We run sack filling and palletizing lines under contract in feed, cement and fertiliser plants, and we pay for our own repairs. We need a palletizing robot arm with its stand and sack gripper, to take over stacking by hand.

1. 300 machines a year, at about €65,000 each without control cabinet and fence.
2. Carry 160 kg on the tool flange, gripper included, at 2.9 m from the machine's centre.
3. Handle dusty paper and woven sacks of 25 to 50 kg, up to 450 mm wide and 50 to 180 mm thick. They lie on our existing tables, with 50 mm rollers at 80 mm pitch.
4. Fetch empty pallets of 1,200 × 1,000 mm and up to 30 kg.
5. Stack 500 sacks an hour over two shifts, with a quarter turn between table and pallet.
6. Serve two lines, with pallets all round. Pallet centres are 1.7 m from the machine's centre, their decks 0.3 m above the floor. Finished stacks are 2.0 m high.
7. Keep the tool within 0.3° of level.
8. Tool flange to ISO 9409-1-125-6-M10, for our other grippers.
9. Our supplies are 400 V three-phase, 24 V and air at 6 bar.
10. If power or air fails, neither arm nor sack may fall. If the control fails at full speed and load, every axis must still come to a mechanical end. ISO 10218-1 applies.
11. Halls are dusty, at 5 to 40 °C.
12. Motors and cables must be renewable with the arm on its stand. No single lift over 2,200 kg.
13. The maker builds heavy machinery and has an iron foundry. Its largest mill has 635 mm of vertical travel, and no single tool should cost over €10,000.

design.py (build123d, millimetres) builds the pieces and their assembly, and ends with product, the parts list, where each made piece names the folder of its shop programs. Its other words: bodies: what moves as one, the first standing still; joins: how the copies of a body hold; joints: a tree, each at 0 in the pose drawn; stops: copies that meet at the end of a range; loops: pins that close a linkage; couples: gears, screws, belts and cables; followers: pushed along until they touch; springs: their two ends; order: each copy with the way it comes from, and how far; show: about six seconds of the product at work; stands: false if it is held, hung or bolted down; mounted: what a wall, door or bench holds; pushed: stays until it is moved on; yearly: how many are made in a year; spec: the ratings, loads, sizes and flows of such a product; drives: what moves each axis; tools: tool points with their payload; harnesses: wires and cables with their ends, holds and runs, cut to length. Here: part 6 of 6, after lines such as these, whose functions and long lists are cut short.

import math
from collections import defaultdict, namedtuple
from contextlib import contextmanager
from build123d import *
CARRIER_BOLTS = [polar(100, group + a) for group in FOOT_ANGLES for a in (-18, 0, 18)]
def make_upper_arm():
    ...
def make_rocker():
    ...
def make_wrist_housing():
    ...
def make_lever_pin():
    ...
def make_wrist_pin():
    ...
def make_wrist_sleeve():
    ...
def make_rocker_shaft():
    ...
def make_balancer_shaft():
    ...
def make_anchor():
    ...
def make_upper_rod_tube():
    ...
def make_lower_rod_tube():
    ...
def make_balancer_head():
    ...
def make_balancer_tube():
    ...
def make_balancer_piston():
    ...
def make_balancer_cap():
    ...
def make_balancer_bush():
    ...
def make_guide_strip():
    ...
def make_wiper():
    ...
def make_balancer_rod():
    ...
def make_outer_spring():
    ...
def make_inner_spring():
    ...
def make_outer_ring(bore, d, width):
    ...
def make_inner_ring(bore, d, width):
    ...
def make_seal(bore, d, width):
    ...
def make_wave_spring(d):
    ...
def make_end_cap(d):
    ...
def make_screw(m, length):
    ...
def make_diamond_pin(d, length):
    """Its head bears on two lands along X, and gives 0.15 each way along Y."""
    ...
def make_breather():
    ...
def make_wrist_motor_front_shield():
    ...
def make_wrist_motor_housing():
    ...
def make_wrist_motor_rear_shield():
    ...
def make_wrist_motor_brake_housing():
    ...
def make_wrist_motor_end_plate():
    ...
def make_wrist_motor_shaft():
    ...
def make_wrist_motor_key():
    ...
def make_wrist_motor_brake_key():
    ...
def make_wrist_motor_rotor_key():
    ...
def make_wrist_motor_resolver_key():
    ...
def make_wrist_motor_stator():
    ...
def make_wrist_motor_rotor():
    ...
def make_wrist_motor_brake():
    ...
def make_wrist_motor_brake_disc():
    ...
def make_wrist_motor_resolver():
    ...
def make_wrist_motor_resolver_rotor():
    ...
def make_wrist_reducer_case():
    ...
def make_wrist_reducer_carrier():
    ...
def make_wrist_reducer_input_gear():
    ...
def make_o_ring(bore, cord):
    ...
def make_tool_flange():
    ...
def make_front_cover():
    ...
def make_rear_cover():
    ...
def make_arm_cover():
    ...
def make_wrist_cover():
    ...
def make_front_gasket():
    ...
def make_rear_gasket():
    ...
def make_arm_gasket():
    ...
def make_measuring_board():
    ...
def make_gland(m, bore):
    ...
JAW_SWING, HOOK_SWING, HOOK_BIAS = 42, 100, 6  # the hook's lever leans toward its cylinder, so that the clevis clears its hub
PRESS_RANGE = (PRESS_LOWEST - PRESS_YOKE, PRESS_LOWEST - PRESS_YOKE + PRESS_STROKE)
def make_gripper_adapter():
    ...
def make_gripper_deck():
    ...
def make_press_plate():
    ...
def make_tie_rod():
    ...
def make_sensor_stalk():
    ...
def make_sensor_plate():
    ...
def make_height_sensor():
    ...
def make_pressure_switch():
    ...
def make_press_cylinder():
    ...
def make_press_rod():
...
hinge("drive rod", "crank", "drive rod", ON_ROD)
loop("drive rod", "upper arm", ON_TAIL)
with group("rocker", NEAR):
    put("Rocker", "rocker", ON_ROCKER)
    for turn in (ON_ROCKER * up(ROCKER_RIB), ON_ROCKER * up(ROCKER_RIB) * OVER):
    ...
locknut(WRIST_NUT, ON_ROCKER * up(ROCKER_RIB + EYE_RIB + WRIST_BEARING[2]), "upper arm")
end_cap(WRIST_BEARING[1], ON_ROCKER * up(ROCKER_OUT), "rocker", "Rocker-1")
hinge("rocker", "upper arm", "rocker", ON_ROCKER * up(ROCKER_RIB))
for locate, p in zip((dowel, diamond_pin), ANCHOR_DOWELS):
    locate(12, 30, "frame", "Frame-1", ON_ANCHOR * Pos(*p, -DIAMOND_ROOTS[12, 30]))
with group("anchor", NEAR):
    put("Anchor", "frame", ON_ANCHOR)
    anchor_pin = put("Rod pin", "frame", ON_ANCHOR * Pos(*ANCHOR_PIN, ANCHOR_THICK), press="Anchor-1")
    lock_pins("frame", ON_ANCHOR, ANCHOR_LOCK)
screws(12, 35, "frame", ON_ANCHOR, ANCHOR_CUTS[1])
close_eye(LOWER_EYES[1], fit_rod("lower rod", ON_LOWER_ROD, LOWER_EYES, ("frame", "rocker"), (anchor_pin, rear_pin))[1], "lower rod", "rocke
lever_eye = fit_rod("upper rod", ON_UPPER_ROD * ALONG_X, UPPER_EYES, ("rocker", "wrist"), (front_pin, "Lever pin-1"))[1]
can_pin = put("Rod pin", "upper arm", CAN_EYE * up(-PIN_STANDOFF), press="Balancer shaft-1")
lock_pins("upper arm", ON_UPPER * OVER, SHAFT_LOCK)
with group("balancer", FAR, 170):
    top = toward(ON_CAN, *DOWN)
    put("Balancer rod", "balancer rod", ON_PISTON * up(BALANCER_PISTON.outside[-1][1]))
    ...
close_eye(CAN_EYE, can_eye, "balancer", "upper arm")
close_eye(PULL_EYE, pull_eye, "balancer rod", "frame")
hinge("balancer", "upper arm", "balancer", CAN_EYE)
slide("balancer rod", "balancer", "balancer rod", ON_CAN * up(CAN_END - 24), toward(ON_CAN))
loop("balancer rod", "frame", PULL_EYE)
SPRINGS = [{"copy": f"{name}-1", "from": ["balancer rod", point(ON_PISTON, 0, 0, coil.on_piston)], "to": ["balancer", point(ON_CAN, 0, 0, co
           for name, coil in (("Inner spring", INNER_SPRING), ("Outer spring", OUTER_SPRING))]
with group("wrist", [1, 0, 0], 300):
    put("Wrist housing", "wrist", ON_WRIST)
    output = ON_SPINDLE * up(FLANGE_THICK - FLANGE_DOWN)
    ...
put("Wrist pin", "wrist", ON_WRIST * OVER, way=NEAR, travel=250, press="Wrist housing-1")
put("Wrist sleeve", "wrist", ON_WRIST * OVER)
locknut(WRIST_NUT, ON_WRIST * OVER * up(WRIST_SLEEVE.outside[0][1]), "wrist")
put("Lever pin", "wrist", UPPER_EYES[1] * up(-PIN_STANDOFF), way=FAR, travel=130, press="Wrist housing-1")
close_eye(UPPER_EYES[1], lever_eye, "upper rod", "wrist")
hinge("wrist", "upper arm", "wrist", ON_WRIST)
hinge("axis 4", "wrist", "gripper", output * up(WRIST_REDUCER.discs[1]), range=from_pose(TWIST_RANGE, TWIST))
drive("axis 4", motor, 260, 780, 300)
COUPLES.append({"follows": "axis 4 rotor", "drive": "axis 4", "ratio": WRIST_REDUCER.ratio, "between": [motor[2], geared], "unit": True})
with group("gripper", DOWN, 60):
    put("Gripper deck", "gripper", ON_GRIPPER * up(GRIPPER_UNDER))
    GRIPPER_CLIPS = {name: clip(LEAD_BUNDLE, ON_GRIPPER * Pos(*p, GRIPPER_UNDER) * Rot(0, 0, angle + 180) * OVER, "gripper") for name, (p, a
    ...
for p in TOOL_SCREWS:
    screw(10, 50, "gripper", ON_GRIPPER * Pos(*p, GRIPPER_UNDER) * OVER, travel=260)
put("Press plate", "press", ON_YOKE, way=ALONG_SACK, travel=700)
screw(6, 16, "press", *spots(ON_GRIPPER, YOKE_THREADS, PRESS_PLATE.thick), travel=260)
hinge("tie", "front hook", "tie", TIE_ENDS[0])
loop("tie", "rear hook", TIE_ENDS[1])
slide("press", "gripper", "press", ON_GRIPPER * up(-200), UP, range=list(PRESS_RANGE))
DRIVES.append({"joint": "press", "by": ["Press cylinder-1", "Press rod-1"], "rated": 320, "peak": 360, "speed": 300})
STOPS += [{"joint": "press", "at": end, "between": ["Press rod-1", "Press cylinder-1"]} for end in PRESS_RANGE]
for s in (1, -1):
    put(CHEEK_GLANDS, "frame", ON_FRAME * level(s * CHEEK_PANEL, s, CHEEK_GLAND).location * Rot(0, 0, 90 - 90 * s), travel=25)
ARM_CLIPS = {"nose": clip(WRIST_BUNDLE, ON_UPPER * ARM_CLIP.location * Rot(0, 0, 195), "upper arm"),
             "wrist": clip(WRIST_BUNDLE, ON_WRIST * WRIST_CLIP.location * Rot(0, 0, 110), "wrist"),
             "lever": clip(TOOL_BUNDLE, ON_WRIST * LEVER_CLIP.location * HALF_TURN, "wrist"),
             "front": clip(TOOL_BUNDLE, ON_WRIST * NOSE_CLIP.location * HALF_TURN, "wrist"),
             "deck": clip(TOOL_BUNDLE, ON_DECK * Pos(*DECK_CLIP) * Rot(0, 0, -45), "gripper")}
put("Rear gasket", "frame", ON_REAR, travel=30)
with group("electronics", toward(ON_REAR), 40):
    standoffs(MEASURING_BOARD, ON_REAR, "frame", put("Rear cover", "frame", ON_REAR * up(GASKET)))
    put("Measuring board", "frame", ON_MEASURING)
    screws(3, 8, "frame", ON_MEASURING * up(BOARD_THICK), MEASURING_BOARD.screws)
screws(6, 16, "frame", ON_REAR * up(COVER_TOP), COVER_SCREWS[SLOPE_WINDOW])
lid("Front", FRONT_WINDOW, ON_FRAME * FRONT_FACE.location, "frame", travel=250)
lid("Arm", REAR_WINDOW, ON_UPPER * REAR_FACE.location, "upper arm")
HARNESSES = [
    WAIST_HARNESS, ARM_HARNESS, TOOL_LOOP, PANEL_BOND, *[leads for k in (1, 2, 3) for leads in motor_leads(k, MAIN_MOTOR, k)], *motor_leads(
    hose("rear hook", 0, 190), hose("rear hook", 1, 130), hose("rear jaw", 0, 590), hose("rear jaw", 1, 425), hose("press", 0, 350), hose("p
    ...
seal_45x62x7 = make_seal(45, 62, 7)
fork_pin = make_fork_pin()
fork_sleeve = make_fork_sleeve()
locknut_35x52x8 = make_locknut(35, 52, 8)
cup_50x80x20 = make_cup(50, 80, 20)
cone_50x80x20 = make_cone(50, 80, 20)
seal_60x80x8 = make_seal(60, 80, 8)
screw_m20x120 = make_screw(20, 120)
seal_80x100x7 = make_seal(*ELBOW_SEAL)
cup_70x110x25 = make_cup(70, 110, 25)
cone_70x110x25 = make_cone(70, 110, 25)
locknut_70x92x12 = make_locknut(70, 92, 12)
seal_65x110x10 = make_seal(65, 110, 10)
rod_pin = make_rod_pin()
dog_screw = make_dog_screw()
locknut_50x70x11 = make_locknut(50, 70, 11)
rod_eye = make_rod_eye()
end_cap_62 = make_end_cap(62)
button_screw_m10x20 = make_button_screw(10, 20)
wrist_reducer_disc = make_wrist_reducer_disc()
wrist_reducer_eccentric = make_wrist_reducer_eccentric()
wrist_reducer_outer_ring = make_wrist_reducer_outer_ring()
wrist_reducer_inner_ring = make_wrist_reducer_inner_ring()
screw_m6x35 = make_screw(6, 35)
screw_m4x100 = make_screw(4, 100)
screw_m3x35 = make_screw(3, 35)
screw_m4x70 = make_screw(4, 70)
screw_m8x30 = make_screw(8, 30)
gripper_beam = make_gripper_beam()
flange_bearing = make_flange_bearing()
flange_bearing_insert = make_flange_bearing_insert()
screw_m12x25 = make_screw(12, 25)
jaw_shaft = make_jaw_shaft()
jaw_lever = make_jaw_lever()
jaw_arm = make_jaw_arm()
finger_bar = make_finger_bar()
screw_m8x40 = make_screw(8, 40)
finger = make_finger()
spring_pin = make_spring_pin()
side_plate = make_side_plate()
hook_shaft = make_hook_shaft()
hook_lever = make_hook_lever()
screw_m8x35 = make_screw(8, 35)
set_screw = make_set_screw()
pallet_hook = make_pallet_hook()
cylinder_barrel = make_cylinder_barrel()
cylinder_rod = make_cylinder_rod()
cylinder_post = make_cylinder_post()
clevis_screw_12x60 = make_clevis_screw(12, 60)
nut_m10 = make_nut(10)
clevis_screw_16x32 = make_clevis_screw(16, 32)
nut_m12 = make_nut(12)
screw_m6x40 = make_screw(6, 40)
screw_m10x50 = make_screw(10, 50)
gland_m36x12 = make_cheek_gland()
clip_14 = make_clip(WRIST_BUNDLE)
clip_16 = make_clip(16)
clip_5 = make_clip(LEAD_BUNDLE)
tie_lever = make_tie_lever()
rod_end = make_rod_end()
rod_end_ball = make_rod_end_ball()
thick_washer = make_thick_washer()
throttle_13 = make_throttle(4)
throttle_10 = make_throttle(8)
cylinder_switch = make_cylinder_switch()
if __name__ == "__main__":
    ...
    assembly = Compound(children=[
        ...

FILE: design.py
        *[at * seal_45x62x7 for at in PLACES["Seal 45x62x7"]],  # Seal 45x62x7
        *[at * fork_pin for at in PLACES["Fork pin"]],  # Fork pin
        *[at * fork_sleeve for at in PLACES["Fork sleeve"]],  # Fork sleeve
        *[at * locknut_35x52x8 for at in PLACES["Locknut 35x52x8"]],  # Locknut 35x52x8
        PLACES["Upper arm"][0] * make_upper_arm(),  # Upper arm-1
        *[at * cup_50x80x20 for at in PLACES["Cup 50x80x20"]],  # Cup 50x80x20
        *[at * cone_50x80x20 for at in PLACES["Cone 50x80x20"]],  # Cone 50x80x20
        *[at * seal_60x80x8 for at in PLACES["Seal 60x80x8"]],  # Seal 60x80x8
        PLACES["Gland M25x16"][0] * make_gland(25, 16),  # Gland M25x16-1
        PLACES["Rocker shaft"][0] * make_rocker_shaft(),  # Rocker shaft-1
        *[at * screw_m20x120 for at in PLACES["Screw M20x120"]],  # Screw M20x120
        *[at * seal_80x100x7 for at in PLACES["Seal 80x100x7"]],  # Seal 80x100x7
        *[at * cup_70x110x25 for at in PLACES["Cup 70x110x25"]],  # Cup 70x110x25
        *[at * cone_70x110x25 for at in PLACES["Cone 70x110x25"]],  # Cone 70x110x25
        *[at * locknut_70x92x12 for at in PLACES["Locknut 70x92x12"]],  # Locknut 70x92x12
        *[at * seal_65x110x10 for at in PLACES["Seal 65x110x10"]],  # Seal 65x110x10
        PLACES["Balancer shaft"][0] * make_balancer_shaft(),  # Balancer shaft-1
        PLACES["Rocker"][0] * make_rocker(),  # Rocker-1
        PLACES["Seal 65x80x8"][0] * make_seal(65, 80, 8),  # Seal 65x80x8-1
        *[at * rod_pin for at in PLACES["Rod pin"]],  # Rod pin
        *[at * dog_screw for at in PLACES["Dog screw"]],  # Dog screw
        *[at * locknut_50x70x11 for at in PLACES["Locknut 50x70x11"]],  # Locknut 50x70x11
        PLACES["End cap 80"][0] * make_end_cap(80),  # End cap 80-1
        PLACES["Anchor"][0] * make_anchor(),  # Anchor-1
        PLACES["Lower rod tube"][0] * make_lower_rod_tube(),  # Lower rod tube-1
        *[at * rod_eye for at in PLACES["Rod eye"]],  # Rod eye
        *[at * end_cap_62 for at in PLACES["End cap 62"]],  # End cap 62
        PLACES["Upper rod tube"][0] * make_upper_rod_tube(),  # Upper rod tube-1
        PLACES["Balancer rod"][0] * make_balancer_rod(),  # Balancer rod-1
        PLACES["Balancer cap"][0] * make_balancer_cap(),  # Balancer cap-1
        PLACES["Balancer bush"][0] * make_balancer_bush(),  # Balancer bush-1
        PLACES["Wiper"][0] * make_wiper(),  # Wiper-1
        PLACES["Inner spring"][0] * make_inner_spring(),  # Inner spring-1
        PLACES["Outer spring"][0] * make_outer_spring(),  # Outer spring-1
        PLACES["Balancer piston"][0] * make_balancer_piston(),  # Balancer piston-1
        PLACES["Guide strip"][0] * make_guide_strip(),  # Guide strip-1
        PLACES["Screw M20x60"][0] * make_screw(20, 60),  # Screw M20x60-1
        PLACES["Balancer tube"][0] * make_balancer_tube(),  # Balancer tube-1
        PLACES["Balancer head"][0] * make_balancer_head(),  # Balancer head-1
        PLACES["Breather"][0] * make_breather(),  # Breather-1
        *[at * button_screw_m10x20 for at in PLACES["Button screw M10x20"]],  # Button screw M10x20
        PLACES["Wrist housing"][0] * make_wrist_housing(),  # Wrist housing-1
        PLACES["O ring 133x2"][0] * make_o_ring(133, 2),  # O ring 133x2-1
        PLACES["Wrist reducer case"][0] * make_wrist_reducer_case(),  # Wrist reducer case-1
        PLACES["Wrist reducer carrier"][0] * make_wrist_reducer_carrier(),  # Wrist reducer carrier-1
        *[at * wrist_reducer_disc for at in PLACES["Wrist reducer disc"]],  # Wrist reducer disc
        *[at * wrist_reducer_eccentric for at in PLACES["Wrist reducer eccentric"]],  # Wrist reducer eccentric
        *[at * wrist_reducer_outer_ring for at in PLACES["Wrist reducer outer ring"]],  # Wrist reducer outer ring
        *[at * wrist_reducer_inner_ring for at in PLACES["Wrist reducer inner ring"]],  # Wrist reducer inner ring
        *[at * screw_m6x35 for at in PLACES["Screw M6x35"]],  # Screw M6x35
        PLACES["Seal 118x128x7"][0] * make_seal(118, 128, 7),  # Seal 118x128x7-1
        PLACES["Tool flange"][0] * make_tool_flange(),  # Tool flange-1
        PLACES["O ring 80x2"][0] * make_o_ring(80, 2),  # O ring 80x2-1
        PLACES["Wrist motor front shield"][0] * make_wrist_motor_front_shield(),  # Wrist motor front shield-1
        PLACES["Seal 20x35x6"][0] * make_seal(20, 35, 6),  # Seal 20x35x6-1
        PLACES["Wrist motor shaft"][0] * make_wrist_motor_shaft(),  # Wrist motor shaft-1
        PLACES["Wrist motor rotor key"][0] * make_wrist_motor_rotor_key(),  # Wrist motor rotor key-1
        PLACES["Wrist motor rotor"][0] * make_wrist_motor_rotor(),  # Wrist motor rotor-1
        PLACES["Outer ring 20x42x12"][0] * make_outer_ring(20, 42, 12),  # Outer ring 20x42x12-1
        PLACES["Inner ring 20x42x12"][0] * make_inner_ring(20, 42, 12),  # Inner ring 20x42x12-1
        PLACES["Outer ring 15x35x11"][0] * make_outer_ring(15, 35, 11),  # Outer ring 15x35x11-1
        PLACES["Inner ring 15x35x11"][0] * make_inner_ring(15, 35, 11),  # Inner ring 15x35x11-1
        PLACES["Wrist motor housing"][0] * make_wrist_motor_housing(),  # Wrist motor housing-1
        PLACES["Wrist motor stator"][0] * make_wrist_motor_stator(),  # Wrist motor stator-1
        PLACES["Wave spring 35"][0] * make_wave_spring(35),  # Wave spring 35-1
        PLACES["Wrist motor rear shield"][0] * make_wrist_motor_rear_shield(),  # Wrist motor rear shield-1
        *[at * screw_m4x100 for at in PLACES["Screw M4x100"]],  # Screw M4x100
        PLACES["Wrist motor brake key"][0] * make_wrist_motor_brake_key(),  # Wrist motor brake key-1
        PLACES["Wrist motor brake"][0] * make_wrist_motor_brake(),  # Wrist motor brake-1
        PLACES["Wrist motor brake disc"][0] * make_wrist_motor_brake_disc(),  # Wrist motor brake disc-1
        *[at * screw_m3x35 for at in PLACES["Screw M3x35"]],  # Screw M3x35
        PLACES["Wrist motor resolver key"][0] * make_wrist_motor_resolver_key(),  # Wrist motor resolver key-1
        PLACES["Wrist motor resolver rotor"][0] * make_wrist_motor_resolver_rotor(),  # Wrist motor resolver rotor-1
        PLACES["Wrist motor brake housing"][0] * make_wrist_motor_brake_housing(),  # Wrist motor brake housing-1
        PLACES["Wrist motor end plate"][0] * make_wrist_motor_end_plate(),  # Wrist motor end plate-1
        PLACES["Wrist motor resolver"][0] * make_wrist_motor_resolver(),  # Wrist motor resolver-1
        *[at * screw_m4x70 for at in PLACES["Screw M4x70"]],  # Screw M4x70
        PLACES["Wrist motor key"][0] * make_wrist_motor_key(),  # Wrist motor key-1
        PLACES["Wrist reducer input gear"][0] * make_wrist_reducer_input_gear(),  # Wrist reducer input gear-1
        PLACES["Screw M5x16"][0] * make_screw(5, 16),  # Screw M5x16-1
        *[at * screw_m8x30 for at in PLACES["Screw M8x30"]],  # Screw M8x30
        PLACES["Wrist cover"][0] * make_wrist_cover(),  # Wrist cover-1
        PLACES["Wrist pin"][0] * make_wrist_pin(),  # Wrist pin-1
        PLACES["Wrist sleeve"][0] * make_wrist_sleeve(),  # Wrist sleeve-1
        PLACES["Lever pin"][0] * make_lever_pin(),  # Lever pin-1
        PLACES["Gripper deck"][0] * make_gripper_deck(),  # Gripper deck-1
        PLACES["Press cylinder"][0] * make_press_cylinder(),  # Press cylinder-1
        PLACES["Press rod"][0] * make_press_rod(),  # Press rod-1
        *[at * gripper_beam for at in PLACES["Gripper beam"]],  # Gripper beam
        *[at * flange_bearing for at in PLACES["Flange bearing"]],  # Flange bearing
        *[at * flange_bearing_insert for at in PLACES["Flange bearing insert"]],  # Flange bearing insert
        *[at * screw_m12x25 for at in PLACES["Screw M12x25"]],  # Screw M12x25
        *[at * jaw_shaft for at in PLACES["Jaw shaft"]],  # Jaw shaft
        *[at * jaw_lever for at in PLACES["Jaw lever"]],  # Jaw lever
        *[at * jaw_arm for at in PLACES["Jaw arm"]],  # Jaw arm
        *[at * finger_bar for at in PLACES["Finger bar"]],  # Finger bar
        *[at * screw_m8x40 for at in PLACES["Screw M8x40"]],  # Screw M8x40
        *[at * finger for at in PLACES["Finger"]],  # Finger
        *[at * spring_pin for at in PLACES["Spring pin"]],  # Spring pin
        *[at * side_plate for at in PLACES["Side plate"]],  # Side plate
        *[at * hook_shaft for at in PLACES["Hook shaft"]],  # Hook shaft
        *[at * hook_lever for at in PLACES["Hook lever"]],  # Hook lever
        *[at * screw_m8x35 for at in PLACES["Screw M8x35"]],  # Screw M8x35
        *[at * set_screw for at in PLACES["Set screw"]],  # Set screw
        *[at * tie_lever for at in PLACES["Tie lever"]],  # Tie lever
        PLACES["Tie rod"][0] * make_tie_rod(),  # Tie rod-1
        *[at * rod_end for at in PLACES["Rod end"]],  # Rod end
        *[at * rod_end_ball for at in PLACES["Rod end ball"]],  # Rod end ball
        *[at * thick_washer for at in PLACES["Thick washer"]],  # Thick washer
        *[at * pallet_hook for at in PLACES["Pallet hook"]],  # Pallet hook
        *[at * cylinder_barrel for at in PLACES["Cylinder barrel"]],  # Cylinder barrel
        *[at * cylinder_rod for at in PLACES["Cylinder rod"]],  # Cylinder rod
        *[at * cylinder_post for at in PLACES["Cylinder post"]],  # Cylinder post
        *[at * clevis_screw_12x60 for at in PLACES["Clevis screw 12x60"]],  # Clevis screw 12x60
        *[at * nut_m10 for at in PLACES["Nut M10"]],  # Nut M10
        *[at * clevis_screw_16x32 for at in PLACES["Clevis screw 16x32"]],  # Clevis screw 16x32
        *[at * nut_m12 for at in PLACES["Nut M12"]],  # Nut M12
        PLACES["Valve block"][0] * make_valve_block(),  # Valve block-1
        PLACES["Pressure switch"][0] * make_pressure_switch(),  # Pressure switch-1
        *[at * throttle_13 for at in PLACES["Throttle 13"]],  # Throttle 13
        *[at * throttle_10 for at in PLACES["Throttle 10"]],  # Throttle 10
        *[at * cylinder_switch for at in PLACES["Cylinder switch"]],  # Cylinder switch
        *[at * screw_m6x40 for at in PLACES["Screw M6x40"]],  # Screw M6x40
        PLACES["Sensor stalk"][0] * make_sensor_stalk(),  # Sensor stalk-1
        PLACES["Sensor plate"][0] * make_sensor_plate(),  # Sensor plate-1
        PLACES["Height sensor"][0] * make_height_sensor(),  # Height sensor-1
        PLACES["Gripper adapter"][0] * make_gripper_adapter(),  # Gripper adapter-1
        PLACES["Diamond pin 10x40"][0] * make_diamond_pin(10, 40),  # Diamond pin 10x40-1
        *[at * screw_m10x50 for at in PLACES["Screw M10x50"]],  # Screw M10x50
        PLACES["Press plate"][0] * make_press_plate(),  # Press plate-1
        *[at * gland_m36x12 for at in PLACES["Gland M36x12"]],  # Gland M36x12
        *[at * clip_14 for at in PLACES["Clip 14"]],  # Clip 14
        *[at * clip_16 for at in PLACES["Clip 16"]],  # Clip 16
        *[at * clip_5 for at in PLACES["Clip 5"]],  # Clip 5
        PLACES["Rear gasket"][0] * make_rear_gasket(),  # Rear gasket-1
        PLACES["Rear cover"][0] * make_rear_cover(),  # Rear cover-1
        PLACES["Measuring board"][0] * make_measuring_board(),  # Measuring board-1
        PLACES["Front gasket"][0] * make_front_gasket(),  # Front gasket-1
        PLACES["Front cover"][0] * make_front_cover(),  # Front cover-1
        PLACES["Arm gasket"][0] * make_arm_gasket(),  # Arm gasket-1
        PLACES["Arm cover"][0] * make_arm_cover(),  # Arm cover-1
    ])

product = {
    "name": "Four-axis sack palletizing robot",
    "yearly": 300,
    "pieces": PIECES,
    "bodies": dict(BODIES),
    "joins": JOINS,
    "joints": JOINTS,
    "loops": LOOPS,
    "couples": COUPLES,
    "drives": DRIVES,
    "springs": SPRINGS,
    "harnesses": HARNESSES,
    "followers": [{"joint": "stop lever", "between": ["Stop pin-1", "Frame-1"], "pushed": True}],  # the tab swings the pin aside, so that the waist makes a whole turn
    "stops": STOPS,
    "tools": [{"on": "Tool flange-1", "at": point(ON_GRIPPER), "payload_kg": 160}],  # the rating includes the gripper's 105 kg, which leaves 55 for the sack
    "order": BENCHES[0],
    "stands": False,
    "mounted": [copy for copy in BODIES["base"] if copy.startswith(("Pedestal foot", "Floor anchor"))],
    "show": [{"move": {"axis 2": 22, "axis 3": 12, "front jaw": JAW_SWING, "rear jaw": JAW_SWING, "press": PRESS_RANGE[1]}, "seconds": 1},
             {"move": {"front jaw": 0, "rear jaw": 0, "press": -25}, "seconds": 0.5},
             {"move": {"axis 2": -18, "axis 3": -30}, "seconds": 1},
             {"move": {"axis 1": -120, "axis 4": 110}, "seconds": 1.8},
             {"move": {"axis 2": 30, "axis 3": 22}, "seconds": 1},
             {"move": {"front jaw": JAW_SWING, "rear jaw": JAW_SWING, "press": 0}, "seconds": 0.4},
             {"move": {"axis 2": 0, "axis 3": 0}, "seconds": 0.7},
             {"move": {"axis 1": 0, "axis 4": 0, "front jaw": 0, "rear jaw": 0}, "seconds": 1.8}],
    "spec": {"grams": 2558000, "volts": 400, "mates": [["Tool flange-1", "PCD 125"]]},  # about 1,950 kg for the arm, and an estimated 510 and 98 for pedestal and gripper
}
